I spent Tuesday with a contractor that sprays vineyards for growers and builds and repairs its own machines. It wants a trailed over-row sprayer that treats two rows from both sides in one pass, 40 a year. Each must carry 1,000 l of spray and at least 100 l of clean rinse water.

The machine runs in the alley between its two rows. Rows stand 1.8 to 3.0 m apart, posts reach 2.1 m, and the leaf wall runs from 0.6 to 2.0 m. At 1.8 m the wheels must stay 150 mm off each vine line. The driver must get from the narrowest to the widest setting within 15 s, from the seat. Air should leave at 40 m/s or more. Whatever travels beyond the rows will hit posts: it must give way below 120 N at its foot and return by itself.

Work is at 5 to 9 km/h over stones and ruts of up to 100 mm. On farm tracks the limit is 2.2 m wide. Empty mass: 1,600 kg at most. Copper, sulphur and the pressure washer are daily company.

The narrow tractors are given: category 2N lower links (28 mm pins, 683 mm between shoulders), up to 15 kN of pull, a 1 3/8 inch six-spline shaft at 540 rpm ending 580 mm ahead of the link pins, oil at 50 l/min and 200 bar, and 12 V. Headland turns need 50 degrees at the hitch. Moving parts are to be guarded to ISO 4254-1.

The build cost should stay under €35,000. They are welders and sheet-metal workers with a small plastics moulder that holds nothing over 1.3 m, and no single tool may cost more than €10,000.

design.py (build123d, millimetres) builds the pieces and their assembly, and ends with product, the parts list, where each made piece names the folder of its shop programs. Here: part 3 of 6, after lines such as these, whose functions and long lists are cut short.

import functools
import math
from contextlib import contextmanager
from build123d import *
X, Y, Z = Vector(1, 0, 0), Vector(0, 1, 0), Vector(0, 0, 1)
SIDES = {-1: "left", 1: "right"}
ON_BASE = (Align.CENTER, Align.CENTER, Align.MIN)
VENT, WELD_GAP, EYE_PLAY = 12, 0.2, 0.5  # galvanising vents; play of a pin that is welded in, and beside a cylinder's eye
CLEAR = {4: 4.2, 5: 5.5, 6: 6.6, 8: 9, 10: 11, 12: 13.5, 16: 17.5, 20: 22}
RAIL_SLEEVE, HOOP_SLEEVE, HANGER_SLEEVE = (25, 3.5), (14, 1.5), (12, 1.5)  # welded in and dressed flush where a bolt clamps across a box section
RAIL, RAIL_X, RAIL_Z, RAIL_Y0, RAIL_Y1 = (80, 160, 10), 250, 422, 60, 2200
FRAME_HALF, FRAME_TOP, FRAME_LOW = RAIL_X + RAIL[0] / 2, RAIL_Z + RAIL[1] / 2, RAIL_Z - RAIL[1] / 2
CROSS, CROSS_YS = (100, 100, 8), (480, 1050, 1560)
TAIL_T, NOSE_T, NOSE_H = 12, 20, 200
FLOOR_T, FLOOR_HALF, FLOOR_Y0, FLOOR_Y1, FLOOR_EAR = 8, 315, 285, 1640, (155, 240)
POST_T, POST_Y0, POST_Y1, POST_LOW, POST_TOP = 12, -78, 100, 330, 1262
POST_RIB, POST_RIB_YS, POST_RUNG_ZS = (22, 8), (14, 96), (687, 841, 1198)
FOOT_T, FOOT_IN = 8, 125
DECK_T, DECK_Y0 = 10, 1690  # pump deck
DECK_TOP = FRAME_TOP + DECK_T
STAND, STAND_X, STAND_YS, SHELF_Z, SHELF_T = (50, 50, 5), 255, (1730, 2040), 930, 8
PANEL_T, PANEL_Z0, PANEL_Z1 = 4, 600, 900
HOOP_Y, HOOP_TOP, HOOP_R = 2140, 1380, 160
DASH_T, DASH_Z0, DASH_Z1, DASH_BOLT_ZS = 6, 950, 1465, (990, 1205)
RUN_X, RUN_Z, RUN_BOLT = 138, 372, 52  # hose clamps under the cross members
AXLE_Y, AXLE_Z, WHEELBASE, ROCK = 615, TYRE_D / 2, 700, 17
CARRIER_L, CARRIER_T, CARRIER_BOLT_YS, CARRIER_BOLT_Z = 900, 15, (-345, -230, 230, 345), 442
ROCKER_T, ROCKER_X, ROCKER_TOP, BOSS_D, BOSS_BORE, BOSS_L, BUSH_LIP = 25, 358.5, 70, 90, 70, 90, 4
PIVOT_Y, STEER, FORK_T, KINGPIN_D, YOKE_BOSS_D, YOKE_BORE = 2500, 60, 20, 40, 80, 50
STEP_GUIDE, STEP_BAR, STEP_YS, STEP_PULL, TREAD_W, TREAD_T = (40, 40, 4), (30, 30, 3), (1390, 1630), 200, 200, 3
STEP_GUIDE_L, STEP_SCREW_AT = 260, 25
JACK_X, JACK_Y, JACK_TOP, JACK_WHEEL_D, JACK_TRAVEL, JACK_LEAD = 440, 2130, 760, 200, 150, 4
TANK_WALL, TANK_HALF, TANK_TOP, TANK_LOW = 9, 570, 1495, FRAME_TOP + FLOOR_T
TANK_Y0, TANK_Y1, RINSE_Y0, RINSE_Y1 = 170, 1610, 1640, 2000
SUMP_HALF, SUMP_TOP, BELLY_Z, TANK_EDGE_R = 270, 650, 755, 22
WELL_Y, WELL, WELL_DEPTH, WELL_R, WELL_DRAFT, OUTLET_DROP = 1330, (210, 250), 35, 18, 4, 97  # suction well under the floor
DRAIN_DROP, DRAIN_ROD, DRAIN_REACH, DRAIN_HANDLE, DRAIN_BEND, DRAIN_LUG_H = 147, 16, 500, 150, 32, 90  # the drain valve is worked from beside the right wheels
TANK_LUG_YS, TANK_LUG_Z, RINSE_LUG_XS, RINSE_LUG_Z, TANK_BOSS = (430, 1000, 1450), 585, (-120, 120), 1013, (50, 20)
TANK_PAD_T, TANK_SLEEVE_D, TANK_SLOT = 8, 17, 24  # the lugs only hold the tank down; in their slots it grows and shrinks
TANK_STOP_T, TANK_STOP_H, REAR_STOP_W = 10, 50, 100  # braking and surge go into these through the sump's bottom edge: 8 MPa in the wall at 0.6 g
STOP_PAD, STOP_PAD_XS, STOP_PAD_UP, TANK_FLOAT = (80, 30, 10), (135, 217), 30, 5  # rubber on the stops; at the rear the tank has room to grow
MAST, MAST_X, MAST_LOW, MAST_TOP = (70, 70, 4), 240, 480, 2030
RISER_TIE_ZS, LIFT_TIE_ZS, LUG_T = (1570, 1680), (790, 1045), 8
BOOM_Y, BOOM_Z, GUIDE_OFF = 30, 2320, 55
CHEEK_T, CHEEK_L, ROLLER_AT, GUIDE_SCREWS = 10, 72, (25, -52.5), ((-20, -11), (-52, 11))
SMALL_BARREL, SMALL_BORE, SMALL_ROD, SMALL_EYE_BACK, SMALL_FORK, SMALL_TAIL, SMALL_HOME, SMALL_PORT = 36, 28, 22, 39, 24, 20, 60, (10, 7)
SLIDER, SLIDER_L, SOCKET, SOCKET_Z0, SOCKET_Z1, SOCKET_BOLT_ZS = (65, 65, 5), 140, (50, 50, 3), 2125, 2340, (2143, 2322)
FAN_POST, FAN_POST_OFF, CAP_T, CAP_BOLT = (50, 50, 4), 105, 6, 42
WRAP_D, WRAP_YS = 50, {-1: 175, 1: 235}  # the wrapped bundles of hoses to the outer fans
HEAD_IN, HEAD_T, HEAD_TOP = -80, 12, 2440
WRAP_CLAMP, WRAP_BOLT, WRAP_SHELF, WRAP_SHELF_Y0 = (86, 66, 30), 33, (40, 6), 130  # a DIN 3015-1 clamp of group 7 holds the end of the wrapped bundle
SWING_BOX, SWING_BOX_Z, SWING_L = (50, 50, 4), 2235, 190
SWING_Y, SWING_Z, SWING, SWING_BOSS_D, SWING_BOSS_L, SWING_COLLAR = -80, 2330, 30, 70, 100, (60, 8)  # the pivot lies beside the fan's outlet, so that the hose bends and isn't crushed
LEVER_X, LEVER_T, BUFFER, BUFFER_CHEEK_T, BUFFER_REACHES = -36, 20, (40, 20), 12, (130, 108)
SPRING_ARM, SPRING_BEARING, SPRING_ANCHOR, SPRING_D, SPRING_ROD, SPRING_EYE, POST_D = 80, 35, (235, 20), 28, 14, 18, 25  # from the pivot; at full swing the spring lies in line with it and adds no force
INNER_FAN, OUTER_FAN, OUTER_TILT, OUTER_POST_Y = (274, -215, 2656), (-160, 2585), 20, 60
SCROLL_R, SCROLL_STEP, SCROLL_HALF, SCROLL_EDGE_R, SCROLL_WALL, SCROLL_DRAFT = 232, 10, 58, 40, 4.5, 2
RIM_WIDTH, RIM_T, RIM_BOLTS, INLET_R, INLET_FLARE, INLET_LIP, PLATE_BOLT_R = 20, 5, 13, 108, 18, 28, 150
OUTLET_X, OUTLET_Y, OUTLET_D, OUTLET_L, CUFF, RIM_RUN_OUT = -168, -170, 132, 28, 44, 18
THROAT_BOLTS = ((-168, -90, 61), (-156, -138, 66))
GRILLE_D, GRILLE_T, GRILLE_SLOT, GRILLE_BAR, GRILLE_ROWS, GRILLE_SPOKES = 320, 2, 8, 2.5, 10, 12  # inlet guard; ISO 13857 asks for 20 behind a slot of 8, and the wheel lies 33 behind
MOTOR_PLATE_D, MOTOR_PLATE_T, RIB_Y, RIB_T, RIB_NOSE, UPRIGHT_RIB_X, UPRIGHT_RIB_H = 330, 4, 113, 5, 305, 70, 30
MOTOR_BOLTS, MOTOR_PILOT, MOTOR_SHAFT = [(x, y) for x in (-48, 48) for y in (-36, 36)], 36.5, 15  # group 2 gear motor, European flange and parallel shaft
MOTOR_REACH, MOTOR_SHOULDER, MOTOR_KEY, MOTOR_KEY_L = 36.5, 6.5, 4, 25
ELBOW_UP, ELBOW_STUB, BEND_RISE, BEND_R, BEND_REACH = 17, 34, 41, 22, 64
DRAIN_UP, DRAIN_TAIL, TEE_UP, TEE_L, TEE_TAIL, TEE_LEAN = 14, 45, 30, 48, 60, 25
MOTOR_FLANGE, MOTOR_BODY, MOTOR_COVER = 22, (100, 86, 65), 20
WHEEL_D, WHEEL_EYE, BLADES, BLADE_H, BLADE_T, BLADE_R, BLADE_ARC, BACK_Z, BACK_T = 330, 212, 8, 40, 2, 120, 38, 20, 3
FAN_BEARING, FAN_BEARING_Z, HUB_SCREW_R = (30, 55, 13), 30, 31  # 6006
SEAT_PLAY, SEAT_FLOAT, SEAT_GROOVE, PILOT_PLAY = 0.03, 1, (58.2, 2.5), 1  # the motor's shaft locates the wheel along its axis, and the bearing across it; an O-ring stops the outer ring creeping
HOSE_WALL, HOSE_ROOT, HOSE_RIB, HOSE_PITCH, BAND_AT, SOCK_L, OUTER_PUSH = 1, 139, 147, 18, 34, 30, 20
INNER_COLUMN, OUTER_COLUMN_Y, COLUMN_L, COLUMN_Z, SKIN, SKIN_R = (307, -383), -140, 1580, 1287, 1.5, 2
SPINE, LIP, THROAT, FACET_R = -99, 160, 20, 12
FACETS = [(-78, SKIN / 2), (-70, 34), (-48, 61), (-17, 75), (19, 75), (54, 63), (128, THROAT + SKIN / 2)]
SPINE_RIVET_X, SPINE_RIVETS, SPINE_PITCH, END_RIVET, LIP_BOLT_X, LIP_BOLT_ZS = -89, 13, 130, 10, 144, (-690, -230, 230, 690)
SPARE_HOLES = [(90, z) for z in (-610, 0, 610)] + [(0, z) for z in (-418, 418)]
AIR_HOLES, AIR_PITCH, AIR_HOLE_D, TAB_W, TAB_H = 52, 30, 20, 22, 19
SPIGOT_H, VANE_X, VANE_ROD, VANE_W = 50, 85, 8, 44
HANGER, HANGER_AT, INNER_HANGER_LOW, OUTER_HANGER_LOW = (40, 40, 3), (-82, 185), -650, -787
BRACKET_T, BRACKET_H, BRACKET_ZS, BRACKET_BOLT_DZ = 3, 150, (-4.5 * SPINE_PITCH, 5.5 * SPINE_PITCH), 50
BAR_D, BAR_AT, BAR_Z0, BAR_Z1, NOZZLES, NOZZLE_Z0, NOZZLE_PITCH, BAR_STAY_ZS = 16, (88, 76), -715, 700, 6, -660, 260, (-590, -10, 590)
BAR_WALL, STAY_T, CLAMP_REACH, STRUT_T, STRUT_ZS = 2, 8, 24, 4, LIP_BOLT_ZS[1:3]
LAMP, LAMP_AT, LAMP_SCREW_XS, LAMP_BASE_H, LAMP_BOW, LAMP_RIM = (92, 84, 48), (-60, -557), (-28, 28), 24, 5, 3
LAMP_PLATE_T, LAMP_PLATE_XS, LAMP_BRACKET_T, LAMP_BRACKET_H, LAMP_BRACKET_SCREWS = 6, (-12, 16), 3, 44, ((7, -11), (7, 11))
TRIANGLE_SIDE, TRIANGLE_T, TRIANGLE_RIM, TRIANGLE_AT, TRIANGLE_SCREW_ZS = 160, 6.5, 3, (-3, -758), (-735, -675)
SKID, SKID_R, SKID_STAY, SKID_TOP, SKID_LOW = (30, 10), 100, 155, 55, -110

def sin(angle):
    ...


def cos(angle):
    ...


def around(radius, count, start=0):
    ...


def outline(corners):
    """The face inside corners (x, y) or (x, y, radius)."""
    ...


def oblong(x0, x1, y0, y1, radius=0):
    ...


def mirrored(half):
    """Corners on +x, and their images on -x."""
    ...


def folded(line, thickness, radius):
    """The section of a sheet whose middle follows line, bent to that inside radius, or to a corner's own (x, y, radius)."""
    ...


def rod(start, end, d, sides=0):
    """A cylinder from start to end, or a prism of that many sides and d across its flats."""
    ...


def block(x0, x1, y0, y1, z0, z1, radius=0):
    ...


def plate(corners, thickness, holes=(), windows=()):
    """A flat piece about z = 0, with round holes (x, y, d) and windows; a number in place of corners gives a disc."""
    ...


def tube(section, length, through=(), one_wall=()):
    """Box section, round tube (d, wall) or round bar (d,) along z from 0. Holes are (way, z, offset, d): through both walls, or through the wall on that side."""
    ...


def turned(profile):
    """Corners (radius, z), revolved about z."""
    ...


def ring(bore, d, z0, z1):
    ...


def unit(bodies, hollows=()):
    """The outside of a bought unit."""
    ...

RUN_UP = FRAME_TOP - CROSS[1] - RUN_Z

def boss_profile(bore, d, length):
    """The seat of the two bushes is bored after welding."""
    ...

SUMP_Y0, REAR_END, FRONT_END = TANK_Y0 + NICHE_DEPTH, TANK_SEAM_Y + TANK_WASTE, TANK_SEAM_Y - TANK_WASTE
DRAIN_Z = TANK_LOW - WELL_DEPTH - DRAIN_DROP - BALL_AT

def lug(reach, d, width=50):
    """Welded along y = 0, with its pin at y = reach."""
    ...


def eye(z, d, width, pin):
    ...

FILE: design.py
def make_sleeve_shelf():
    return plate([(-10, 0), (-10, 30, 5), (-170, 30, 5), (-170, 8, 5), (-CHEEK_L, 0)], 6)


def make_rod_lug():
    corners, holes = lug(SMALL_EYE_BACK, 12, 46)
    return plate(corners, LUG_T, holes)


# ---------------------------------------------------------------- Arm heads and breakaways

BOX_AT = Vector(OUTER_COLUMN_Y + HANGER_AT[1] - SWING_Y, SWING_BOX_Z - SWING_Z)
CHEEK_UNDER = BOX_AT.Y + SWING_BOX[1] / 2 + BUFFER[1]
SPRING_PIN = Vector(SPRING_ARM * cos(SPRING_BEARING), SPRING_ARM * sin(SPRING_BEARING))

SPRING_X, SPRING_L = LEVER_X + LEVER_T / 2 + 18, (SPRING_PIN - Vector(SPRING_ANCHOR)).length
SWING_JOURNAL_L, POST_SEAT, POST_NOSE = SWING_BOSS_L + 2 * BUSH_LIP + 0.6, SPRING_EYE + 2 * EYE_PLAY, 16


def make_head_plate():
    corners = [(-25, SWING_BOX_Z - 36, 25), (182, SWING_BOX_Z - 36, 25), (182, HEAD_TOP, 10), (SWING_Y - 44, HEAD_TOP, 10), (SWING_Y - 44, SWING_Z - 40, 30)]
    pins = [(SWING_Y, SWING_Z, KINGPIN_D + WELD_GAP), (SWING_Y + SPRING_ANCHOR[0], SWING_Z + SPRING_ANCHOR[1], POST_D + WELD_GAP)]
    return plate(corners, HEAD_T, pins + [(BOOM_Y + s * GUIDE_OFF, BOOM_Z, 20) for s in SIDES])


WRAP_CLAMP_AT = Vector(HEAD_IN + HEAD_T / 2, WRAP_YS[1], HEAD_TOP + WRAP_SHELF[1] + WRAP_CLAMP[1] / 2)


def make_wrap_shelf():
    """Lies on the head plate's upper edge; y from the middle of its clamp."""
    width, thickness = WRAP_SHELF
    return plate(oblong(-width / 2, width / 2, WRAP_SHELF_Y0 - WRAP_CLAMP_AT.Y, WRAP_CLAMP[0] / 2 + 4, 6), thickness, [(0, s * WRAP_BOLT, CLEAR[6]) for s in SIDES])


def make_wrap_clamp():
    length, height, width = (size / 2 for size in WRAP_CLAMP)
    bolts = [rod((0, s * WRAP_BOLT, -height), (0, s * WRAP_BOLT, height), CLEAR[6]) for s in SIDES]
    return unit([block(-width, width, -length, length, -height, height, 4)], [rod((-width, 0, 0), (width, 0, 0), WRAP_D), *bolts])


def make_swing_pin():
    """z from the head plate's outer face."""
    (collar, high), r = SWING_COLLAR, KINGPIN_D / 2
    tip = high + SWING_JOURNAL_L
    with BuildPart() as piece:
        add(turned([(0, -HEAD_T), (r - 3, -HEAD_T), (r, 3 - HEAD_T), (r, 0), (collar / 2, 0), (collar / 2, high), (r - 0.08, high), (r - 0.08, tip - 1), (r - 1.08, tip), (0, tip)]))
        add(rod((0, 0, tip - 30), (0, 0, tip), 12), mode=Mode.SUBTRACT)
    return piece.part


def make_swing_boss():
    return turned(boss_profile(YOKE_BORE, SWING_BOSS_D, SWING_BOSS_L))


def make_head_cheek():
    """x from the head plate, y from the swing pin. One buffer hangs under it, the other stands on it."""
    x, near, far = LEVER_X - HEAD_IN - HEAD_T, min(BUFFER_REACHES) - 20, max(BUFFER_REACHES) + 22
    return plate([(0, near), (x + 21, near, 12), (x + 21, far, 15), (0, far + 20)], BUFFER_CHEEK_T, [(x, y, 8) for y in BUFFER_REACHES])


def make_swing_box():
    return tube(SWING_BOX, SWING_L)


def make_swing_lever():
    """About the swing pin. The lower arm takes the box in its notch; the upper one comes down flat on the end buffer."""
    y, z, half, under, hub = BOX_AT.X, BOX_AT.Y, SWING_BOX[0] / 2, CHEEK_UNDER + BUFFER_CHEEK_T + BUFFER[1], SWING_BOSS_D / 2 + 16
    at = lambda bearing, along, up, radius: (along * cos(bearing) - up * sin(bearing), along * sin(bearing) + up * cos(bearing), radius)
    low = z - half - 28
    notch = [(y + half + 20, z + 12, 6), (y + half, z + 12), (y + half, z - half, 7), (y - half, z - half, 7), (y - half, z + 12), (y - half - 22, z + 12, 12)]
    lower = [(-low - hub / cos(45), low, 40), (y + half + 20, low, 25), *notch]
    upper = [at(SWING, 55, under, 12), at(SWING, 142, under, 10), at(21, 135, hub, 22), at(168, hub / cos(57), 0, hub)]
    return plate(lower + upper, LEVER_T, [(0, 0, SWING_BOSS_D + WELD_GAP), (SPRING_PIN.X, SPRING_PIN.Y, POST_D)])


def spring_post(back):
    """Carries an eye of the gas spring on its shoulder at z = 0."""
    r, pin, tip = POST_D / 2, SPRING_ROD / 2 - 0.05, POST_SEAT + POST_NOSE
    return turned([(0, -back), (r - 2, -back), (r, 2 - back), (r, 0), (pin, 0), (pin, POST_SEAT), (5, POST_SEAT), (5, tip - 1), (4, tip), (0, tip)])


def make_spring_post():
    return spring_post(SPRING_X - HEAD_IN + 4)


def make_lever_post():
    return spring_post(SPRING_X - LEVER_X + LEVER_T / 2 + 4)


def make_end_washer():
    return plate(SWING_COLLAR[0], 5, [(0, 0, 13)])


def make_buffer():
    return unit([turned([(0, 0), (BUFFER[0] / 2, 0), (BUFFER[0] / 2, BUFFER[1], 1), (0, BUFFER[1])]), rod((0, 0, -8), (0, 0, 0), 8)])


def make_gas_spring_barrel():
    """Along z from its eye."""
    boss, hole = eye(0, 26, SPRING_EYE, SPRING_ROD)
    return unit([boss, rod((0, 0, 0), (0, 0, 25), 16), rod((0, 0, 20), (0, 0, 138), SPRING_D)], [hole, rod((0, 0, 24), (0, 0, 138), SPRING_ROD + 0.1)])


def make_gas_spring_rod():
    boss, hole = eye(SPRING_L, 26, SPRING_EYE, SPRING_ROD)
    return unit([boss, rod((0, 0, 86), (0, 0, SPRING_L), SPRING_ROD)], [hole])


# ---------------------------------------------------------------- Fans

TAIL_R, TAIL_ARC, TONGUE_ARC = 480, 13, 52


def scroll_arcs():
    """The spiral as tangent arcs (centre, radius, start, sweep), from the outlet over the top to the tongue."""
    s = SCROLL_STEP
    return [((-s - SCROLL_R + TAIL_R, -s), TAIL_R, 180, TAIL_ARC), ((-s, -s), SCROLL_R, 90, 90), ((-s, s), SCROLL_R - 2 * s, 0, 90), ((s, s), SCROLL_R - 4 * s, 270, 90), ((s, s), SCROLL_R - 4 * s, 270 - TONGUE_ARC, TONGUE_ARC)]


def sector(arc, corners):
    """corners (distance beyond the spiral, z) swept along one of its arcs."""
    centre, radius, start, sweep = arc
    section = Plane.XZ * outline([(max(radius + p[0], 0), *p[1:]) for p in corners])
    return Pos(*centre) * Rot(0, 0, start) * Solid.revolve(section, sweep, Axis.Z)


def outlet_trunk(inset):
    r = OUTLET_D / 2 - inset
    neck = [(r, OUTLET_Y - OUTLET_L - inset), (r, OUTLET_Y + 45, 150), (r - 22, -20), (0, -20), (0, OUTLET_Y - OUTLET_L - inset)]
    return Pos(OUTLET_X, 0) * Rot(-90, 0, 0) * turned(neck)


@functools.cache
def scroll_skin(inset, low=0):
    """Half of the scroll and its outlet, from z = low."""
    top, lean = SCROLL_HALF - inset, SCROLL_HALF * sin(SCROLL_DRAFT)
    wall = [(-inset, low)] * bool(low) + [(-inset, 0), (-inset - lean, top, SCROLL_EDGE_R - inset)]
    tail, *spiral = scroll_arcs()
    with BuildPart() as body:
        add([sector(arc, wall + [(-115, top), (-115, low)]) for arc in spiral])
        add(sector((*tail[:3], tail[3] - math.degrees(inset / TAIL_R)), wall + [(-115, top), (-115, low)]))
        add(turned([(0, low), (PLATE_BOLT_R + 15 - inset, low), (PLATE_BOLT_R + 13 - inset, top, 7 - inset), (0, top)]))
        trunk = outlet_trunk(inset) & block(-300, 0, -300, 0, 0, 100)
        add(trunk)
        if low:
            add(Solid.extrude(trunk.faces().sort_by(Axis.Z)[0], Z * low))
    return body.part


def rim_bolts():
    spots = []
    for k in range(RIM_BOLTS):
        angle = 202.5 - 22.5 * k
        centre, radius, _, _ = scroll_arcs()[0 if angle > 180 else 1 + min(int((180 - angle) // 90), 3)]
        turn = 180 + (angle - 180) * SCROLL_R / TAIL_R if angle > 180 else angle
        spots.append((centre[0] + (radius + RIM_WIDTH / 2 + 1) * cos(turn), centre[1] + (radius + RIM_WIDTH / 2 + 1) * sin(turn)))
    return spots


def scroll_rim(low=0):
    lip = [(-3, low), (RIM_WIDTH, low)] + [(RIM_WIDTH, 0)] * bool(low) + [(RIM_WIDTH - 0.3, RIM_T, 1.5), (0.4, RIM_T, 3), (-1.6, RIM_T + 8), (-3, RIM_T + 8)]
    tail = scroll_arcs()[0]
    end = Pos(*tail[0]) * Rot(0, 0, 180 + TAIL_ARC) * Pos(TAIL_R, 0)
    run_out = end * Solid.extrude(outline([(-1, 0), (RIM_WIDTH - 0.3, 0), (-1, RIM_RUN_OUT)]), Z * RIM_T)
    return [sector(arc, lip) for arc in scroll_arcs()[:4]] + [run_out]


def bell_mouth():
    """The flared inlet, and the opening in it."""
    r, top, wall = INLET_R, SCROLL_HALF, SCROLL_WALL
    lip = turned([(r - 1, INLET_LIP), (r + wall, INLET_LIP), (r + wall + 1, top - wall, INLET_FLARE - wall), (r + INLET_FLARE + 6, top - wall), (r + INLET_FLARE + 6, top - 1), (r - 1, top - 1)])
    return lip, turned([(0, INLET_LIP - 1), (r, INLET_LIP - 1), (r + 1, top, INLET_FLARE), (r + INLET_FLARE + 2, top), (r + INLET_FLARE + 2, top + 1), (0, top + 1)])


def plate_bosses():
    return [Pos(x, y) * turned([(0, SCROLL_HALF - 11), (6.5, SCROLL_HALF - 11, 2), (8.5, SCROLL_HALF - 2), (0, SCROLL_HALF - 2)]) for x, y in around(PLATE_BOLT_R, 6)]


def throat_pads():
    """Seat the bolts that hold the halves together across the throat."""
    return [Pos(x, y) * turned([(0, top - 4), (9, top - 4), (7.5, top), (0, top)]) for x, y, top in THROAT_BOLTS]


@functools.cache
def shell_casting():
    lip, opening = bell_mouth()
    with BuildPart() as piece:
        add(scroll_skin(0))
        add(scroll_rim())
        add(scroll_skin(SCROLL_WALL, -5), mode=Mode.SUBTRACT)
        add([lip, *plate_bosses(), *throat_pads()])
        add(opening, mode=Mode.SUBTRACT)
    return piece.part


@functools.cache
def make_right_shell():
    with BuildPart() as piece:
        add(shell_casting())
        add([rod((x, y, -1), (x, y, RIM_T + 1), CLEAR[5]) for x, y in rim_bolts()], mode=Mode.SUBTRACT)
        add([rod((x, y, SCROLL_HALF - 12), (x, y, SCROLL_HALF + 1), 6) for x, y in around(PLATE_BOLT_R, 6)], mode=Mode.SUBTRACT)
        add([rod((x, y, 0), (x, y, top + 1), CLEAR[6]) for x, y, top in THROAT_BOLTS], mode=Mode.SUBTRACT)
    return piece.part


def make_left_shell():
    with BuildPart() as piece:
        add(mirror(make_right_shell(), Plane.XY, mode=Mode.PRIVATE))
    return piece.part


def make_motor_plate():
    r = MOTOR_PLATE_D / 2
    holes = around(PLATE_BOLT_R, 6) + around(PLATE_BOLT_R, 6, OUTER_TILT)
    with BuildPart() as piece:
        with BuildSketch():
            Circle(r)
            add(outline([(0, -RIB_Y - 10), (RIB_NOSE, -RIB_Y - 10, 3), (RIB_NOSE, -RIB_Y + 25, 10), (0, 20)]))
            Circle(30.1, mode=Mode.SUBTRACT)
            with Locations(*holes):
                Circle(CLEAR[6] / 2, mode=Mode.SUBTRACT)
            with Locations(*MOTOR_BOLTS):
                Circle(CLEAR[8] / 2, mode=Mode.SUBTRACT)
        extrude(amount=MOTOR_PLATE_T / 2, both=True)
    return piece.part


def make_inlet_guard():
    """Rings of slots between spokes, over the bell mouth."""
    half, slots = 180 / GRILLE_SPOKES, []
    for row in range(GRILLE_ROWS):
        far = (INLET_R + INLET_FLARE) * cos(half) - row * (GRILLE_SLOT + GRILLE_BAR)
        slot = mirrored([((r * sin(half) - GRILLE_BAR / 2) / cos(half), r) for r in (far - GRILLE_SLOT, far)])
        for k in range(GRILLE_SPOKES):
            turn = 2 * half * k
            slots.append([(x * cos(turn) - y * sin(turn), x * sin(turn) + y * cos(turn)) for x, y in slot])
    return plate(GRILLE_D, GRILLE_T, [(x, y, CLEAR[6]) for x, y in around(PLATE_BOLT_R, 6)], slots)


PLATE_FACE = SCROLL_HALF + MOTOR_PLATE_T
POST_REACHES = (BOOM_Y - INNER_FAN[1], OUTER_POST_Y - OUTER_FAN[0])


def make_upper_rib():
    return plate(mirrored([(100, 0), (100, 10, 4), (60, 40, 15)]), RIB_T)


def make_lower_rib():
    out = FAN_POST_OFF - PLATE_FACE
    holes = [(x + s * CAP_BOLT, out, CLEAR[8]) for x in POST_REACHES for s in SIDES]
    return plate([(-100, 0), (RIB_NOSE, 0), (RIB_NOSE, out + 24, 10), (150, out + 24, 40), (-60, 40, 15), (-100, 10, 4)], RIB_T, holes)


def make_upright_rib():
    half = RIB_Y - RIB_T / 2
    return plate(oblong(-half, half, 0, UPRIGHT_RIB_H), RIB_T)


O_RING_Z = FAN_BEARING_Z + FAN_BEARING[2] / 2
O_RING_GROOVE = (SEAT_GROOVE[0], O_RING_Z - SEAT_GROOVE[1] / 2, O_RING_Z + SEAT_GROOVE[1] / 2)


def make_bearing_housing():
    z0, seat, top = FAN_BEARING_Z, FAN_BEARING_Z + FAN_BEARING[2] + SEAT_FLOAT, SCROLL_HALF
    r, pilot = (FAN_BEARING[1] + SEAT_PLAY) / 2, (MOTOR_PILOT + PILOT_PLAY) / 2
    with BuildPart() as piece:
        add(turned([(r + 0.5, z0), (35, z0), (36, z0 + 1), (36, top - 14), (69, top - 14), (70, top - 13), (70, top - 1), (69, top), (30, top), (30, PLATE_FACE - 1), (29.5, PLATE_FACE - 0.5),
                    (pilot + 0.5, PLATE_FACE - 0.5), (pilot, PLATE_FACE - 1), (pilot, seat + 2), (24, seat + 2), (24, seat), (r, seat), (r, z0 + 0.5)]))
        add(ring(FAN_BEARING[1], *O_RING_GROOVE), mode=Mode.SUBTRACT)
        with Locations(*MOTOR_BOLTS):
            Cylinder(4, 2 * PLATE_FACE, align=ON_BASE, mode=Mode.SUBTRACT)
    return piece.part


def make_o_ring():
    with BuildPart() as piece:
        Torus(FAN_BEARING[1] / 2 + 0.5, 1)
    return piece.part


def ball_ring(bearing, outer):
    bore, d, width = bearing
    middle = (bore + d) / 4
    if outer:
        return turned([(middle - 1.9, 0), (d / 2, 0), (d / 2, width), (middle - 1.9, width), (middle - 1.9, width - 2), (middle, width / 2), (middle - 1.9, 2)])
    return turned([(bore / 2, 0), (middle - 2, 0), (middle - 2, 2), (middle - 0.1, width / 2), (middle - 2, width - 2), (middle - 2, width), (bore / 2, width)])


HUB_LOW, HUB_TOP, SHAFT_END, KEY_TOP = 10, PLATE_FACE - MOTOR_SHOULDER, PLATE_FACE - MOTOR_REACH, MOTOR_SHAFT / 2 + 1.8


def make_impeller_hub():
    bore, journal, seat = MOTOR_SHAFT / 2, FAN_BEARING[0] / 2 + 0.005, FAN_BEARING_Z + FAN_BEARING[2]
    with BuildPart() as piece:
        add(turned([(bore + 0.5, HUB_LOW), (19, HUB_LOW), (20, HUB_LOW + 1), (20, BACK_Z), (39.5, BACK_Z), (40, BACK_Z + 0.5), (40, BACK_Z + 6.5), (39.5, BACK_Z + 7), (18, BACK_Z + 7), (18, FAN_BEARING_Z),
                    (journal, FAN_BEARING_Z), (journal, seat), (14.5, seat + 1), (14.5, HUB_TOP - 0.5), (14, HUB_TOP), (bore + 0.5, HUB_TOP), (bore, HUB_TOP - 0.5), (bore, HUB_LOW + 0.5)]))
        add(block(0, KEY_TOP, -MOTOR_KEY / 2, MOTOR_KEY / 2, HUB_LOW, HUB_TOP), mode=Mode.SUBTRACT)
        with Locations(*around(HUB_SCREW_R, 4, 45)):
            Cylinder(3, HUB_TOP, align=ON_BASE, mode=Mode.SUBTRACT)
    return piece.part


def make_back_disc():
    """The wheel is balanced on its hub to ISO 21940 G 6.3, by drilling near the rim of this disc."""
    return plate(WHEEL_D, BACK_T, [(0, 0, 40.2)] + [(x, y, CLEAR[6]) for x, y in around(HUB_SCREW_R, 4, 45)])


def make_shroud():
    return plate(WHEEL_D, BLADE_T, [(0, 0, WHEEL_EYE)])


def make_blade():
    """Starts at the origin along x and curves toward y."""
    with BuildPart() as piece:
        with BuildSketch(Plane.YZ, mode=Mode.PRIVATE) as section:
            with Locations((-BLADE_T / 2, 0)):
                Rectangle(BLADE_T, BLADE_H)
        revolve(section.sketch, Axis((0, BLADE_R, 0), Z), BLADE_ARC)
    return piece.part


def make_hub_washer():
    return plate(50, 3, [(0, 0, CLEAR[6])])


def motor_section(z0, z1, shrink=0):
    x, y = MOTOR_BODY[0] / 2 - shrink, MOTOR_BODY[1] / 2 - shrink
    return Solid.extrude(Pos(0, 0, z0) * outline(mirrored([(x - 24, -y), (x, -y + 27), (x, y - 27), (x - 24, y)])), Z * (z1 - z0))


MOTOR_Z0 = PLATE_FACE + MOTOR_FLANGE
MOTOR_Z1 = MOTOR_Z0 + MOTOR_BODY[2]
PORT_Z, PORT_Y, COVER_TOP = (MOTOR_Z0 + MOTOR_Z1) / 2 + 8, MOTOR_BODY[1] / 2 + ELBOW_UP, MOTOR_Z1 + MOTOR_COVER


def make_motor_flange():
    body = [block(-58, 58, -46, 46, PLATE_FACE, PLATE_FACE + 14, 10), motor_section(PLATE_FACE + 10, MOTOR_Z0, 1), rod((0, 0, PLATE_FACE - 5), (0, 0, PLATE_FACE), MOTOR_PILOT)]
    return unit(body, [rod((x, y, PLATE_FACE), (x, y, MOTOR_Z0), CLEAR[8]) for x, y in MOTOR_BOLTS] + [rod((0, 0, 0), (0, 0, MOTOR_Z0), 20.1)])


def make_motor_body():
    ports = [rod((0, s * 30, PORT_Z), (0, s * 45, PORT_Z), 16) for s in SIDES]
    return unit([motor_section(MOTOR_Z0, MOTOR_Z1)], ports + [rod((0, 0, MOTOR_Z0), (0, 0, MOTOR_Z1), 20.1), rod((0, 0, MOTOR_Z0 + 15), (0, 0, MOTOR_Z0 + 40), 38.2)])


def make_motor_cover():
    top = COVER_TOP
    heads = [rod((x, y, top - 8), (x, y, top - 1), 15, 6) for x in (-27, 27) for y in (-24, 24)]
    return unit([motor_section(MOTOR_Z1, top - 8, 1), rod((0, 0, top - 9), (0, 0, top), 46), *heads], [rod((0, 0, top - 12), (0, 0, top), 12)])


TEE_WAY = Vector(-sin(TEE_LEAN), -cos(TEE_LEAN))


def drain_fitting(high, up, reach):
    """Screws into the motor's cover; with the ferrule of its hose toward x."""
    return unit([rod((0, 0, -10), (0, 0, 0), 12), rod((0, 0, 0), (0, 0, high), 17, 6), rod((0, 0, up), (reach, 0, up), 10), rod((14, 0, up), (24, 0, up), 14, 6), rod((26, 0, up), (reach, 0, up), 14)])


def make_drain_elbow():
    return drain_fitting(DRAIN_UP + 10, DRAIN_UP, DRAIN_TAIL)


def make_drain_tee():
    return drain_fitting(TEE_L, TEE_UP, TEE_TAIL)


def make_motor_shaft():
    body = [rod((0, 0, SHAFT_END), (0, 0, HUB_TOP), MOTOR_SHAFT - 0.02), rod((0, 0, HUB_TOP), (0, 0, MOTOR_Z1 - 1), 20), rod((0, 0, MOTOR_Z0 + 15.1), (0, 0, MOTOR_Z0 + 39.9), 38)]
    return unit(body + [block(4, KEY_TOP - 0.3, -MOTOR_KEY / 2 + 0.01, MOTOR_KEY / 2 - 0.01, SHAFT_END + 2, SHAFT_END + 2 + MOTOR_KEY_L)], [rod((0, 0, SHAFT_END), (0, 0, SHAFT_END + 16), 6)])


def make_port_elbow():
    return unit([rod((0, 0, -12), (0, 0, 0), 16), rod((0, 0, 0), (0, 0, 31), 24, 6), rod((0, 0, ELBOW_UP), (ELBOW_STUB, 0, ELBOW_UP), 18)])


def make_hose_bend():
    """Union nut, swept pipe and ferrule; z from the end of the elbow's stub."""
    with BuildPart() as piece:
        with BuildLine(Plane.XZ):
            FilletPolyline((0, 0), (0, BEND_RISE), (BEND_REACH, BEND_RISE), radius=BEND_R)
        with BuildSketch():
            Circle(7)
        sweep()
        add([rod((0, 0, -12), (0, 0, 8), 22, 6), rod((BEND_REACH - 34, 0, BEND_RISE), (BEND_REACH, 0, BEND_RISE), 25)])
        add(rod((0, 0, -12), (0, 0, 0), 18), mode=Mode.SUBTRACT)
    return piece.part


def air_hose(end, way, push=0):
    """Ribbed hose from the column's spigot at the origin to a fan outlet whose mouth is at end and opens along way."""
    start, stop, cuff = Z * CUFF, end + way * 2, OUTLET_D + 2 * HOSE_WALL
    reach = (stop - start).length * 0.3
    bend = Edge.make_bezier(start, start + Z * reach, stop + way * reach, stop)
    ribs = round(bend.length / HOSE_PITCH)
    stations = [(Z * SOCK_L, Z, cuff), (Z * (CUFF - 3), Z, cuff)]
    stations += [(bend @ ((k + share) / ribs), bend % ((k + share) / ribs), d) for k in range(ribs) for share, d in ((0.12, HOSE_ROOT), (0.38, HOSE_RIB), (0.62, HOSE_RIB), (0.88, HOSE_ROOT))]
    stations += [(stop - way * far, -way, cuff) for far in (4, OUTLET_L + push)]
    hoops = lambda wall: [Wire.make_circle(d / 2 - wall, Plane(at, x_dir=X - along * along.X, z_dir=along)) for at, along, d in stations]
    outer, inner = hoops(0), hoops(HOSE_WALL)
    inner[2:-2] = [Wire.make_circle(HOSE_ROOT / 2 - HOSE_WALL, Plane(at, x_dir=X - along * along.X, z_dir=along)) for at, along, _ in stations[2:-2:4] + stations[-3:-2]]
    walls = [Face.make_surface_from_curves(a, b) for loops in (outer, inner) for a, b in zip(loops, loops[1:])]
    with BuildPart() as piece:
        add(Solid(Shell(walls + [Face(outer[k], [inner[k]]) for k in (0, -1)])).fix(), clean=False)
    return piece.part


HOSE_LOW = COLUMN_Z + COLUMN_L / 2 + SPIGOT_H - CUFF


def fan_mouth(y, z, tilt):
    """Where the outlet of a fan at y, z ends, and the way it opens."""
    down = OUTLET_Y - OUTLET_L
    return Vector(0, y + OUTLET_X * cos(tilt) - down * sin(tilt), z + OUTLET_X * sin(tilt) + down * cos(tilt)), Vector(0, sin(tilt), -cos(tilt))


def make_inner_hose():
    mouth, way = fan_mouth(*INNER_FAN[1:], 0)
    return air_hose(mouth + Vector(INNER_FAN[0] - INNER_COLUMN[0], -mouth.Y, -HOSE_LOW), way)


def make_outer_hose():
    mouth, way = fan_mouth(*OUTER_FAN, OUTER_TILT)
    return air_hose(mouth - Vector(0, OUTER_COLUMN_Y, HOSE_LOW), way, OUTER_PUSH)


def make_hose_cuff():
    return ring(OUTLET_D, OUTLET_D + 2 * HOSE_WALL, 0, SOCK_L)


def make_band_clamp():
    r = OUTLET_D / 2 + HOSE_WALL
    return unit([ring(2 * r, 2 * r + 2, -6, 6), rod((r + 6, -14, 0), (r + 6, 12, 0), 11.5), rod((r + 6, 12, 0), (r + 6, 19, 0), 7, 6)])


# ---------------------------------------------------------------- Air columns

def tab_seats():
    """The middle of each cap tab on the half shell's inner face, and the way out there."""
    seats = []
    for k, (a, b) in enumerate(zip(FACETS, FACETS[1:])):
        a, b = Vector(*a), Vector(*b)
        out = Z.cross(b - a).normalized()
        seats += [(a + (b - a) * share - out * (SKIN / 2), out) for share in ((0.25, 0.72) if k == len(FACETS) - 2 else (0.5,))]
    return seats


END_RIVET_ZS = [s * (COLUMN_L / 2 - END_RIVET) for s in SIDES]
LIP_HOLES = [(z, CLEAR[6]) for z in LIP_BOLT_ZS] + [(z, CLEAR[4]) for z in END_RIVET_ZS]


def spine_rivet_zs():
    return [SPINE_PITCH * (k - SPINE_RIVETS // 2) for k in range(SPINE_RIVETS)]


def make_column_shell():
    top = COLUMN_L / 2
    with BuildPart() as piece:
        with BuildSketch():
            add(folded([(SPINE, SKIN / 2), (*FACETS[0], SKIN_R), *FACETS[1:], (LIP, THROAT + SKIN / 2)], SKIN, FACET_R))
        extrude(amount=top, both=True)
        square = [(SPINE_RIVET_X, z, CLEAR[4]) for z in spine_rivet_zs()] + [(LIP_BOLT_X, z, d) for z, d in LIP_HOLES] + [(x, z, 8) for x, z in SPARE_HOLES if x == 0]
        holes = [rod((x, -1, z), (x, 80, z), d) for x, z, d in square]
        holes += [rod(at - out + Z * z, at + out * 3 + Z * z, CLEAR[4]) for at, out in tab_seats() for z in END_RIVET_ZS]
        (a, out), (b, _) = tab_seats()[-2:]
        holes += [rod((a + b) / 2 - out + Z * z, (a + b) / 2 + out * 3 + Z * z, 8) for x, z in SPARE_HOLES if x]
        add(holes, mode=Mode.SUBTRACT)
    return piece.part


def column_cap(holes):
    """Its outer face lies on z = 0, the tabs hang below."""
    inner = [(x + dx, y + dy) for (x, y), (dx, dy) in zip(FACETS, ((1.2, 0), (1, -0.6), (0.7, -0.9), (0.2, -1.1), (-0.2, -1.1), (-0.5, -1), (-0.3, -1.1)))]
    rim = [(inner[0][0], 0), *inner[1:], (LIP, THROAT - 0.35)]
    bend = SKIN + SKIN_R
    with BuildPart() as piece:
        with BuildSketch():
            add(outline(rim + [(x, -y) for x, y in rim[:0:-1]]))
            for x, y, d in holes:
                with Locations((x, y)):
                    Circle(d / 2, mode=Mode.SUBTRACT)
        extrude(amount=-SKIN)
        seats = [Plane((at.X, s * at.Y, 0), x_dir=(out.X, s * out.Y, 0), z_dir=Vector(out.X, s * out.Y, 0).cross(Z)) for at, out in tab_seats() for s in SIDES]
        add([seat * block(-bend - 1, 1, -3, 1, -TAB_W / 2 - 1.5, TAB_W / 2 + 1.5) for seat in seats], mode=Mode.SUBTRACT)
        tab = Solid.extrude(Pos(0, 0, -TAB_W / 2) * folded([(-bend - 2, -SKIN / 2), (-SKIN / 2, -SKIN / 2), (-SKIN / 2, -TAB_H)], SKIN, SKIN_R), Z * TAB_W) - rod((-3, -END_RIVET, 0), (1, -END_RIVET, 0), CLEAR[4])
        add([seat * tab for seat in seats])
    return piece.part


def make_top_cap():
    return column_cap([(0, 0, OUTLET_D - 6), (VANE_X, 0, VANE_ROD + 0.4)])


def make_bottom_cap():
    return column_cap([(VANE_X, 0, VANE_ROD + 0.4), (0, 0, 8)])


def make_spigot():
    with BuildPart() as piece:
        with BuildSketch():
            Circle(OUTLET_D / 2)
            Circle(OUTLET_D / 2 - SKIN, mode=Mode.SUBTRACT)
        extrude(amount=SPIGOT_H)
    return piece.part


def make_outlet_strip():
    side, face = THROAT - SKIN / 2, LIP - SKIN / 2
    with BuildPart() as piece:
        with BuildSketch():
            add(folded([(LIP - 27, -side), (face, -side), (face, side), (LIP - 27, side)], SKIN, SKIN_R))
        extrude(amount=COLUMN_L / 2 - SKIN, both=True)
        with Locations(Plane.YZ.offset(face)), GridLocations(0, AIR_PITCH, 1, AIR_HOLES):
            Cylinder(AIR_HOLE_D / 2, 2 * SKIN, mode=Mode.SUBTRACT)
        add([rod((LIP_BOLT_X, -THROAT, z), (LIP_BOLT_X, THROAT, z), d) for z, d in LIP_HOLES], mode=Mode.SUBTRACT)
    return piece.part


def make_lip_spacer():
    return tube((10, 1.5), 2 * (THROAT - SKIN))


VANE_LOW, VANE_TOP, VANE_FLAG, VANE_BEND = -COLUMN_L / 2 - 18, COLUMN_L / 2 + 36, 36, 12


def make_vane_rod():
    """Its bent end shows which way the vane steers the air."""
    with BuildPart() as piece:
        with BuildLine(Plane.XZ):
            FilletPolyline((0, VANE_LOW), (0, VANE_TOP), (VANE_FLAG, VANE_TOP), radius=VANE_BEND)
        with BuildSketch(Plane.XY.offset(VANE_LOW)):
            Circle(VANE_ROD / 2)
        sweep()
    return piece.part


def make_vane():
    return plate(oblong(0, VANE_W, -COLUMN_L / 2 + 90, COLUMN_L / 2 - 90, 3), SKIN)


def make_hanger_bracket():
    back, inside = -SKIN - BRACKET_T / 2, HANGER_AT[0] - HANGER[0] / 2 - BRACKET_T / 2
    with BuildPart() as piece:
        with BuildSketch():
            add(folded([(-81.5, back), (inside, back), (inside, HANGER_AT[1] + HANGER[1] / 2)], BRACKET_T, BRACKET_T))
        extrude(amount=BRACKET_H / 2, both=True)
        add([rod((SPINE_RIVET_X, -10, s * SPINE_PITCH / 2), (SPINE_RIVET_X, 0, s * SPINE_PITCH / 2), CLEAR[4]) for s in SIDES], mode=Mode.SUBTRACT)
        with BuildSketch(Plane.YZ.offset(inside)):
            with Locations(*[(HANGER_AT[1], s * BRACKET_BOLT_DZ) for s in SIDES]):
                Circle(CLEAR[8] / 2)
            with Locations(*[(80, s * 34) for s in SIDES]):
                RectangleRounded(70, 36, 12)
        extrude(amount=BRACKET_T, both=True, mode=Mode.SUBTRACT)
    return piece.part


BRACKET_BOLT_ZS = [z + s * BRACKET_BOLT_DZ for z in BRACKET_ZS for s in SIDES]
HANGER_BOLTS = [(X, z) for z in BRACKET_BOLT_ZS] + [(Y, z) for z in BAR_STAY_ZS]


def make_hanger_sleeve():
    return tube(HANGER_SLEEVE, HANGER[0])


def hanger(foot, top, more_holes=()):
    low = COLUMN_Z + foot
    holes = [(way, z - foot, 0, HANGER_SLEEVE[0]) for way, z in HANGER_BOLTS]
    return tube(HANGER, top - low, holes + [(Y, z - low, 0, CLEAR[10]) for z in more_holes])


def make_inner_hanger():
    return hanger(INNER_HANGER_LOW, SOCKET_Z1, SOCKET_BOLT_ZS)


def make_outer_hanger():
    return hanger(OUTER_HANGER_LOW, SWING_BOX_Z - SWING_BOX[1] / 2)


def make_bar_stay():
    near, far = HANGER_AT[1] - HANGER[1] / 2 - STAY_T / 2, BAR_AT[1] + CLAMP_REACH + STAY_T / 2
    with BuildPart() as piece:
        with BuildSketch():
            add(folded([(HANGER_AT[0] - 18, near), (HANGER_AT[0] + 50, near), (BAR_AT[0] - 50, far), (BAR_AT[0] + 18, far)], STAY_T, STAY_T + 1))
        extrude(amount=15, both=True)
        add([rod((x, 0, 0), (x, HANGER_AT[1], 0), CLEAR[8]) for x in (HANGER_AT[0], BAR_AT[0])], mode=Mode.SUBTRACT)
    return piece.part


def make_lip_strut():
    """Keeps the column from turning on its brackets."""
    near, far = HANGER_AT[1] - HANGER[1] / 2 - STRUT_T / 2, THROAT + SKIN + STRUT_T / 2
    with BuildPart() as piece:
        with BuildSketch():
            add(folded([(HANGER_AT[0] - 12, near), (HANGER_AT[0] + 28, near), (LIP_BOLT_X - 11, far), (LIP, far)], STRUT_T, STRUT_T + 1))
        extrude(amount=15, both=True)
        add(rod((LIP_BOLT_X, 0, 0), (LIP_BOLT_X, 2 * far, 0), CLEAR[6]), mode=Mode.SUBTRACT)
    return piece.part


def nozzle_zs():
    return [NOZZLE_Z0 + NOZZLE_PITCH * k for k in range(NOZZLES)]


def make_nozzle_bar():
    return tube((BAR_D, BAR_WALL), BAR_Z1 - BAR_Z0, one_wall=[(X, z - BAR_Z0, 0, 7) for z in nozzle_zs()])


def make_bar_clamp():
    return unit([block(-14, 14, -13, CLAMP_REACH, -14, 14, 4)], [rod((0, 0, -14), (0, 0, 14), BAR_D), rod((0, 10, 0), (0, CLAMP_REACH, 0), 8)])


def make_nozzle_body():
    """Twin flip-over head toward x, drip stop toward y."""
    head = [rod((0, 0, -13), (0, 0, 13), 26), rod((0, 0, 0), (30, 0, 0), 15), rod((28, -12, 0), (28, 16, 0), 20), rod((28, 16, 0), (28, 30, 0), 25, 8)]
    caps = [rod((28, 0, 0), (52, 0, 0), 13), rod((40, 0, 0), (54, 0, 0), 21, 8), rod((28, 0, -26), (28, 0, 0), 13), rod((28, 0, -28), (28, 0, -14), 21, 8)]
    return unit(head + caps, [rod((0, 0, -13), (0, 0, 13), BAR_D), rod((0, 0, 0), (54, 0, 0), 2)])


def make_bar_cap():
    return unit([rod((0, 0, -14), (0, 0, 8), 24, 6)], [rod((0, 0, -14), (0, 0, 0), BAR_D)])


INLET_WAY = Vector(-cos(40), sin(40))


def make_bar_inlet():
    return unit([rod((0, 0, -14), (0, 0, 26), 24, 6), rod((0, 0, 16), (-36, 0, 16), 12)], [rod((0, 0, -14), (0, 0, 0), BAR_D), rod((0, 0, 0), (0, 0, 22), 9), rod((0, 0, 16), (-36, 0, 16), 8)])


def make_skid():
    """x forward from the hanger, y up from its foot."""
    with BuildPart() as piece:
        with BuildSketch():
            x = SKID_STAY + SKID[1] / 2
            add(folded([(x, SKID_TOP), (x, SKID_LOW), (x - SKID_R - 25, SKID_LOW)], SKID[1], SKID_R - SKID[1] / 2))
        extrude(amount=SKID[0] / 2, both=True)
        ends = [piece.faces().sort_by(Axis.Y)[-1], piece.faces().sort_by(Axis.X)[0]]
        fillet([edge for end in ends for edge in end.edges().sort_by(SortBy.LENGTH)[:2]], SKID[0] / 2 - 2)
    return piece.part


def make_skid_stay():
    return plate(oblong(0, SKID_STAY, -12, 12), SKID[1])


def make_lamp_plate():
    z = LAMP_AT[1]
    holes = [(x, z + dz, 5) for x, dz in LAMP_BRACKET_SCREWS] + [(TRIANGLE_AT[0], at, 5) for at in TRIANGLE_SCREW_ZS]
    return plate(oblong(*LAMP_PLATE_XS, TRIANGLE_AT[1] + 8, z + LAMP_BRACKET_H / 2, 4), LAMP_PLATE_T, holes)


def make_lamp_bracket():
    x, half = LAMP_AT[0], LAMP_BRACKET_H / 2
    holes = [(*at, CLEAR[5]) for at in LAMP_BRACKET_SCREWS] + [(x + dx, 0, CLEAR[5]) for dx in LAMP_SCREW_XS]
    return plate(oblong(x - 40, LAMP_PLATE_XS[1], -half, half, 4), LAMP_BRACKET_T, holes)

def lamp_outline(inset):
    x, y = LAMP[0] / 2 - inset, LAMP[1] / 2 - inset
    return outline(mirrored([(x - LAMP_BOW, -y, 9 - inset), (x, 0, 150), (x - LAMP_BOW, y, 9 - inset)]))


def make_lamp():
    with BuildPart() as piece:
        extrude(lamp_outline(0), LAMP_BASE_H)
        with Locations(*[(x, 0) for x in LAMP_SCREW_XS]):
            Cylinder(2.5, 10, align=ON_BASE, mode=Mode.SUBTRACT)
    return piece.part


def make_lamp_lens():
    y, top = LAMP[1] / 2, LAMP[2]
    with BuildPart() as piece:
        extrude(Pos(0, 0, LAMP_BASE_H) * lamp_outline(LAMP_RIM), top)
        extrude(Plane.YZ * outline(mirrored([(y, 0), (y, top - 9), (y / 4, top, 30)])), LAMP[0], both=True, mode=Mode.INTERSECT)
    return piece.part


def triangle_outline(inset):
    half = TRIANGLE_SIDE / 2 - inset * cos(30) / sin(30)
    return mirrored([(half, inset, 4 - inset), (0, inset + 2 * half * sin(60), 4 - inset)])


TRIANGLE_HOLES = [(0, z - TRIANGLE_AT[1], CLEAR[5]) for z in TRIANGLE_SCREW_ZS]


def make_triangle_back():
    with BuildPart() as piece:
        add(plate(triangle_outline(0), TRIANGLE_T, TRIANGLE_HOLES))
        extrude(outline(triangle_outline(TRIANGLE_RIM)), TRIANGLE_T, mode=Mode.SUBTRACT)
    return piece.part


def make_triangle():
    return plate(triangle_outline(TRIANGLE_RIM), TRIANGLE_T / 2, TRIANGLE_HOLES)


# ---------------------------------------------------------------- Standard parts

HEX = {5: (8, 3.5, 4.7, 6.2), 6: (10, 4, 5.2, 7), 8: (13, 5.3, 6.8, 9.2), 10: (16, 6.4, 8.4, 11.4), 12: (18, 7.5, 10.8, 14.4), 16: (24, 10, 14.8, 19.6), 20: (30, 12.5, 18, 24), 24: (36, 15, 21.5, 28.7)}  # flats, head, nut, lock nut
CLEVIS = {12: (10, 17, 20, 4, 17), 16: (12, 20, 25, 4.5, 22), 20: (16, 25, 30, 5, 27)}  # DIN 1445: thread and its length, head, its height and flats
LENGTHS = (8, 10, 12, 16, 20, 25, 30, 35, 40, 45, 50, 55, 60, 65, 70, 80, 90, 100, 110, 120, 130, 140)


def hexagon(d, z0, z1):
    return rod((0, 0, z0), (0, 0, z1), HEX[d][0], 6)


def shank(d, length):
    return turned([(0, 0), (d / 2, 0), (d / 2, 0.6 - length), (d / 2 - 0.6, -length), (0, -length)])


@functools.cache
def make_bolt(d, length):
    return unit([shank(d, length), hexagon(d, 0, HEX[d][1])])


@functools.cache
def make_cap_screw(d, length):
    return unit([shank(d, length), rod((0, 0, 0), (0, 0, d), {3: 5.5, 4: 7, 5: 8.5, 6: 10, 8: 13}[d])], [rod((0, 0, 0.45 * d), (0, 0, d), {3: 2.5, 4: 3, 5: 4, 6: 5, 8: 6}[d], 6)])


@functools.cache
def make_set_screw(d, length):
    return unit([shank(d, length)], [rod((0, 0, -0.39 * length), (0, 0, 0), d / 2, 6)])


@functools.cache
def make_tapping_screw(d, length):
    return turned([(0, -length), (0.35, -length), (d / 2, 0.8 * d - length), (d / 2, 0), (0.95 * d, 0), (0.95 * d, 0.45 * d), (0.65 * d, 0.8 * d), (0, 0.8 * d)])


@functools.cache
def make_lock_nut(d):
    flats, _, high, whole = HEX[d]
    return unit([hexagon(d, 0, high), turned([(0, high), (0.47 * flats, high), (0.4 * flats, whole), (0, whole)])], [rod((0, 0, 0), (0, 0, whole), d)])


@functools.cache
def make_clevis_pin(d, length):
    size, tip, head, high, flats = CLEVIS[d]
    return unit([shank(d, length), shank(size, length + tip), rod((0, 0, 0), (0, 0, high), head) & block(-flats / 2, flats / 2, -head, head, 0, high)])


@functools.cache
def make_weld_nut(d):
    return unit([hexagon(d, 0, HEX[d][2])], [rod((0, 0, 0), (0, 0, HEX[d][2]), d)])


@functools.cache
def make_thin_nut(d):
    return unit([hexagon(d, 0, d / 2)], [rod((0, 0, 0), (0, 0, d / 2), d)])


def make_split_pin(d, across):
    """As set, along y through a round part of that diameter: its legs are bent round it."""
    wire, r = 0.9 * d, across / 2
    legs = Rot(0, 0, 240) * Solid.revolve(Plane.XZ * outline(oblong(r, r + wire / 2, -0.4 * d, 0.4 * d)), 60, Axis.Z)
    return unit([rod((0, -r - wire / 4, 0), (0, r + wire / 2, 0), wire), rod((0, r + d, -0.4 * d), (0, r + d, 0.4 * d), 1.85 * d), legs], [rod((0, r + d, -d), (0, r + d, d), wire)])


@functools.cache
def make_rivet(grip):
    """A blind rivet as set."""
    return turned([(0, 1.3), (2.2, 1.3), (4, 0.3), (4, 0), (2, 0), (2, -grip), (2.8, -grip), (2.8, -grip - 1.5), (1.8, -grip - 3.5), (0, -grip - 3.5)])


# ---------------------------------------------------------------- Placing, joining and the order of assembly

PLACES, BODIES, JOINS, ORDER, JOINTS, STOPS, DRIVES, LOOPS, SLINGS, TOOLS, WHEELS, COUPLES = {}, {"frame": []}, [], [], [], [], [], [], [], [], [], []
open_steps, open_bodies = [ORDER], ["frame"]


def xyz(vector):
    return [round(v, 4) for v in vector]


@contextmanager
def body(name):
    open_bodies.append(name)
    yield name
    open_bodies.pop()


class Site:
    """Where a sub-assembly stands. A left-handed site gives its mirror image: each piece is laid by the plane in which it is symmetric."""

    def __init__(self, origin=(0, 0, 0), x=X, y=Y, z=Z):
        self.origin, self.axes = Vector(origin), (x, y, z)

    def way(self, vector):
        return sum((axis * part for axis, part in zip(self.axes, Vector(vector))), Vector())

    def point(self, at):
        return self.origin + self.way(at)

    def within(self, origin, x=X, y=Y, z=Z):
        return Site(self.point(origin), self.way(x), self.way(y), self.way(z))

    def flat(self, at=(0, 0, 0), x=X, y=Y):
        return Location(Plane(self.point(at), self.way(x), self.way(x).cross(self.way(y))))

    def axial(self, at=(0, 0, 0), z=Z, x=None):
        x = x or (Y if abs(z.X) > 0.9 else X - z * z.X)
        return Location(Plane(self.point(at), self.way(x), self.way(z)))

    def along(self, at=(0, 0, 0), z=Z, y=Y):
        return Location(Plane(self.point(at), self.way(y).cross(self.way(z)), self.way(z)))

    def step(self, copies, way=None, travel=60, **words):
        if isinstance(way, list):
            words["path"] = [xyz(self.way(move)) for move in way]
        elif way:
            words.update({"from": xyz(self.way(way)), "travel": travel})
        open_steps[-1].append({"put": list(copies), **words})

    def lay(self, piece, places, **joins):
        """Copies of a piece in the open body, and what they are joined to."""
        names = []
        for place in places if isinstance(places, list) else [places]:
            PLACES.setdefault(piece, []).append(place)
            names.append(f"{piece}-{len(PLACES[piece])}")
        BODIES.setdefault(open_bodies[-1], []).extend(names)
        JOINS.extend([name, other, how] for how, others in joins.items() for name in names for other in others)
        return names

    def put(self, piece, places, way=None, travel=60, **joins):
        names = self.lay(piece, places, **joins)
        self.step(names, way, travel)
        return names

    @contextmanager
    def group(self, name, way=None, travel=60):
        """Built aside, then brought in as one."""
        open_steps.append([])
        yield
        steps = open_steps.pop()
        open_steps[-1].append({"group": name, "steps": steps})
        self.step(["@" + name], way, travel)

    def screw(self, piece, length, spots, way, then=()):
        """Screws that get no lock nut are fitted with thread locker."""
        return self.put(piece, [self.axial(at, way) for at in spots], [way * (length + 5), *then] if then else way, length + 5)

    def lock_nuts(self, d, spots, way, proud, then):
        self.put(f"Lock nut M{d}", [self.axial(at, way) for at in spots], [way * (proud + 1), *then] if then else way, proud + 1)

    def bolt(self, d, spots, way, grip, then=()):
        """Through grip from the spots, with the heads on the side of way; then: the rest of the nuts' way out."""
        length = next(n for n in LENGTHS if n >= grip + HEX[d][3] + 1)
        bolts = self.screw(f"Bolt M{d}x{length}", length, spots, way)
        self.lock_nuts(d, [Vector(at) - way * grip for at in spots], -way, length - grip, then)
        return bolts

    def pin(self, d, at, way, grip, then=()):
        """A shouldered pin through a fork; its nut seats on the shoulder."""
        size, tip = CLEVIS[d][:2]
        self.screw(f"Clevis pin {d}x{grip:g}", grip + tip, [at], way)
        self.lock_nuts(size, [Vector(at) - way * grip], -way, tip, then)

    def set_bolt(self, d, length, tips, way, seat):
        """Bolts that press at the tips; their jam nuts bear seat further out."""
        for tip in map(Vector, tips):
            with self.group(f"set bolt M{d} {len(PLACES.get(f'Thin nut M{d}', [])) + 1}", way, length + 5):
                self.put(f"Bolt M{d}x{length}", self.axial(tip + way * length, way))
                self.put(f"Thin nut M{d}", self.axial(tip + way * seat, way), -way, seat + d)

    def joint(self, name, kind, on, at, axis, limits=None, **words):
        JOINTS.append({"name": name, "type": kind, "on": on, "moves": name, "at": xyz(self.point(at)), "axis": xyz(self.way(axis)), **({"range": list(limits)} if limits else {}), **words})


WORLD = Site()


def stop(joint, at, first, second):
    STOPS.append({"joint": joint, "at": at, "between": [first[0], second[0]]})


def side_site(s, origin=(0, 0, 0)):
    return Site((s * origin[0], *origin[1:]), x=X * s)


def build_frame():
    """MAG fillet welds; galvanised as one."""
    w = WORLD
    with w.group("frame"):
        rails = w.put("Rail", [w.along((s * RAIL_X, RAIL_Y0, RAIL_Z), Y, Z) for s in SIDES])
        crosses = w.put("Cross member", [w.along((RAIL[0] / 2 - RAIL_X, y, FRAME_TOP - CROSS[1] / 2), X, Z) for y in CROSS_YS], Z, 120, weld=rails)
        tail = w.put("Tail plate", w.flat((0, RAIL_Y0 - TAIL_T / 2, RAIL_Z), X, Z), -Y, weld=rails)
        w.put("Nose plate", w.flat((0, RAIL_Y1 + NOSE_T / 2, RAIL_Z), X, Z), Y, weld=rails)
        floor = w.put("Cradle floor", w.flat((0, 0, FRAME_TOP + FLOOR_T / 2)), Z, weld=rails + crosses)
        lug_off = TANK_BOSS[1] + TANK_PAD_T + LUG_T / 2
        w.put("Slotted tank lug", [w.flat((s * (SUMP_HALF + lug_off), y, TANK_LOW), Y, Z) for s in SIDES for y in TANK_LUG_YS], Z, weld=floor)
        front_stop = w.put("Front stop", w.flat((0, TANK_Y1 + STOP_PAD[2] + TANK_STOP_T / 2, TANK_LOW), X, Z), Z, weld=floor)
        rear_stops = w.put("Rear stop", [w.flat((s * STOP_PAD_XS[1], SUMP_Y0 - TANK_FLOAT - STOP_PAD[2] - TANK_STOP_T / 2, TANK_LOW), X, Z) for s in SIDES], Z, weld=floor)
        w.put("Drain lug", w.flat((FRAME_HALF + LUG_T / 2, WELL_Y, DRAIN_Z + DRAIN_LUG_H), Y, -Z), X, weld=rails[1:])
        deck = w.put("Pump deck", w.flat((0, 0, FRAME_TOP + DECK_T / 2)), Z, weld=rails)
        posts, stands = [], []
        for s, rail in zip(SIDES, rails):
            f = side_site(s)
            f.put("Rail sleeve", [f.axial((FRAME_HALF, AXLE_Y + y, CARRIER_BOLT_Z), -X) for y in CARRIER_BOLT_YS], X, RAIL[0] + 5, weld=[rail])
            post = f.put("Rear post", f.flat((FRAME_HALF + POST_T / 2, 0, 0), Y, Z), X, weld=[rail])
            ribs = f.put("Post rib", [f.flat((FRAME_HALF + POST_T, y, 0), X, Z) for y in POST_RIB_YS], X, weld=post)
            f.put("Post rung", [f.flat((FRAME_HALF + POST_T, 0, z)) for z in POST_RUNG_ZS], X, weld=post + ribs)
            f.put("Post foot", f.flat((0, 0, POST_LOW + FOOT_T / 2)), -Z, weld=post)
            pair = f.put("Stand", [f.along((STAND_X, y, DECK_TOP), Z, -X) for y in STAND_YS], Z, weld=deck)
            f.put("Side panel", f.flat((STAND_X + (STAND[0] + PANEL_T) / 2, 0, 0), Y, Z), X, weld=pair)
            posts, stands = posts + post, stands + pair
        w.put("Mast shelf", w.flat((0, 0, MAST_LOW - FOOT_T / 2)), -Y, 160, weld=posts + tail)
        shelf = w.put("Rinse shelf", w.flat((0, 0, SHELF_Z + SHELF_T / 2)), Z, weld=stands)
        w.put("Tank lug", [w.flat((x, RINSE_Y1 + lug_off, SHELF_Z + SHELF_T), X, Z) for x in RINSE_LUG_XS], Z, weld=shelf)
        hoop = w.put("Hoop", w.axial((0, HOOP_Y, DECK_TOP)), Z, weld=deck)
        w.put("Hoop sleeve", [w.axial((s * STAND_X, HOOP_Y - STAND[1] / 2, z), Y) for s in SIDES for z in DASH_BOLT_ZS], Y, weld=hoop)
        w.put("Jack pad", w.flat((FRAME_HALF + 7.5, JACK_Y, RAIL_Z), Y, Z), X, weld=rails[1:])
        guides = w.put("Step guide", [w.along((-FRAME_HALF, y, FRAME_LOW - STEP_GUIDE[1] / 2), X, Z) for y in STEP_YS], -Z, weld=rails[:1])
        w.put("Weld nut M10", w.axial((STEP_SCREW_AT - FRAME_HALF, STEP_YS[1], FRAME_LOW - STEP_GUIDE[1]), -Z), -Z, weld=guides[1:])
    for s, piece in zip(SIDES, ("Spray clamp", "Oil clamp")):
        f = side_site(s, (RUN_X, 0, RUN_Z))
        f.put(piece, [f.flat((0, y, 0)) for y in CROSS_YS], -Z, 90)
        f.screw("Bolt M8x70", 70, [(k * RUN_BOLT, y, -RUN_UP) for y in CROSS_YS for k in SIDES], -Z)
    for s, rear_stop in zip(SIDES, rear_stops):
        f = side_site(s, (0, 0, TANK_LOW + STOP_PAD_UP))
        f.put("Stop pad", [f.axial((x, TANK_Y1 + STOP_PAD[2] / 2, 0), Y) for x in STOP_PAD_XS], -Y, glue=front_stop)
        f.put("Stop pad", f.axial((STOP_PAD_XS[1], SUMP_Y0 - TANK_FLOAT - STOP_PAD[2] / 2, 0), Y), Y, glue=[rear_stop])
    return guides
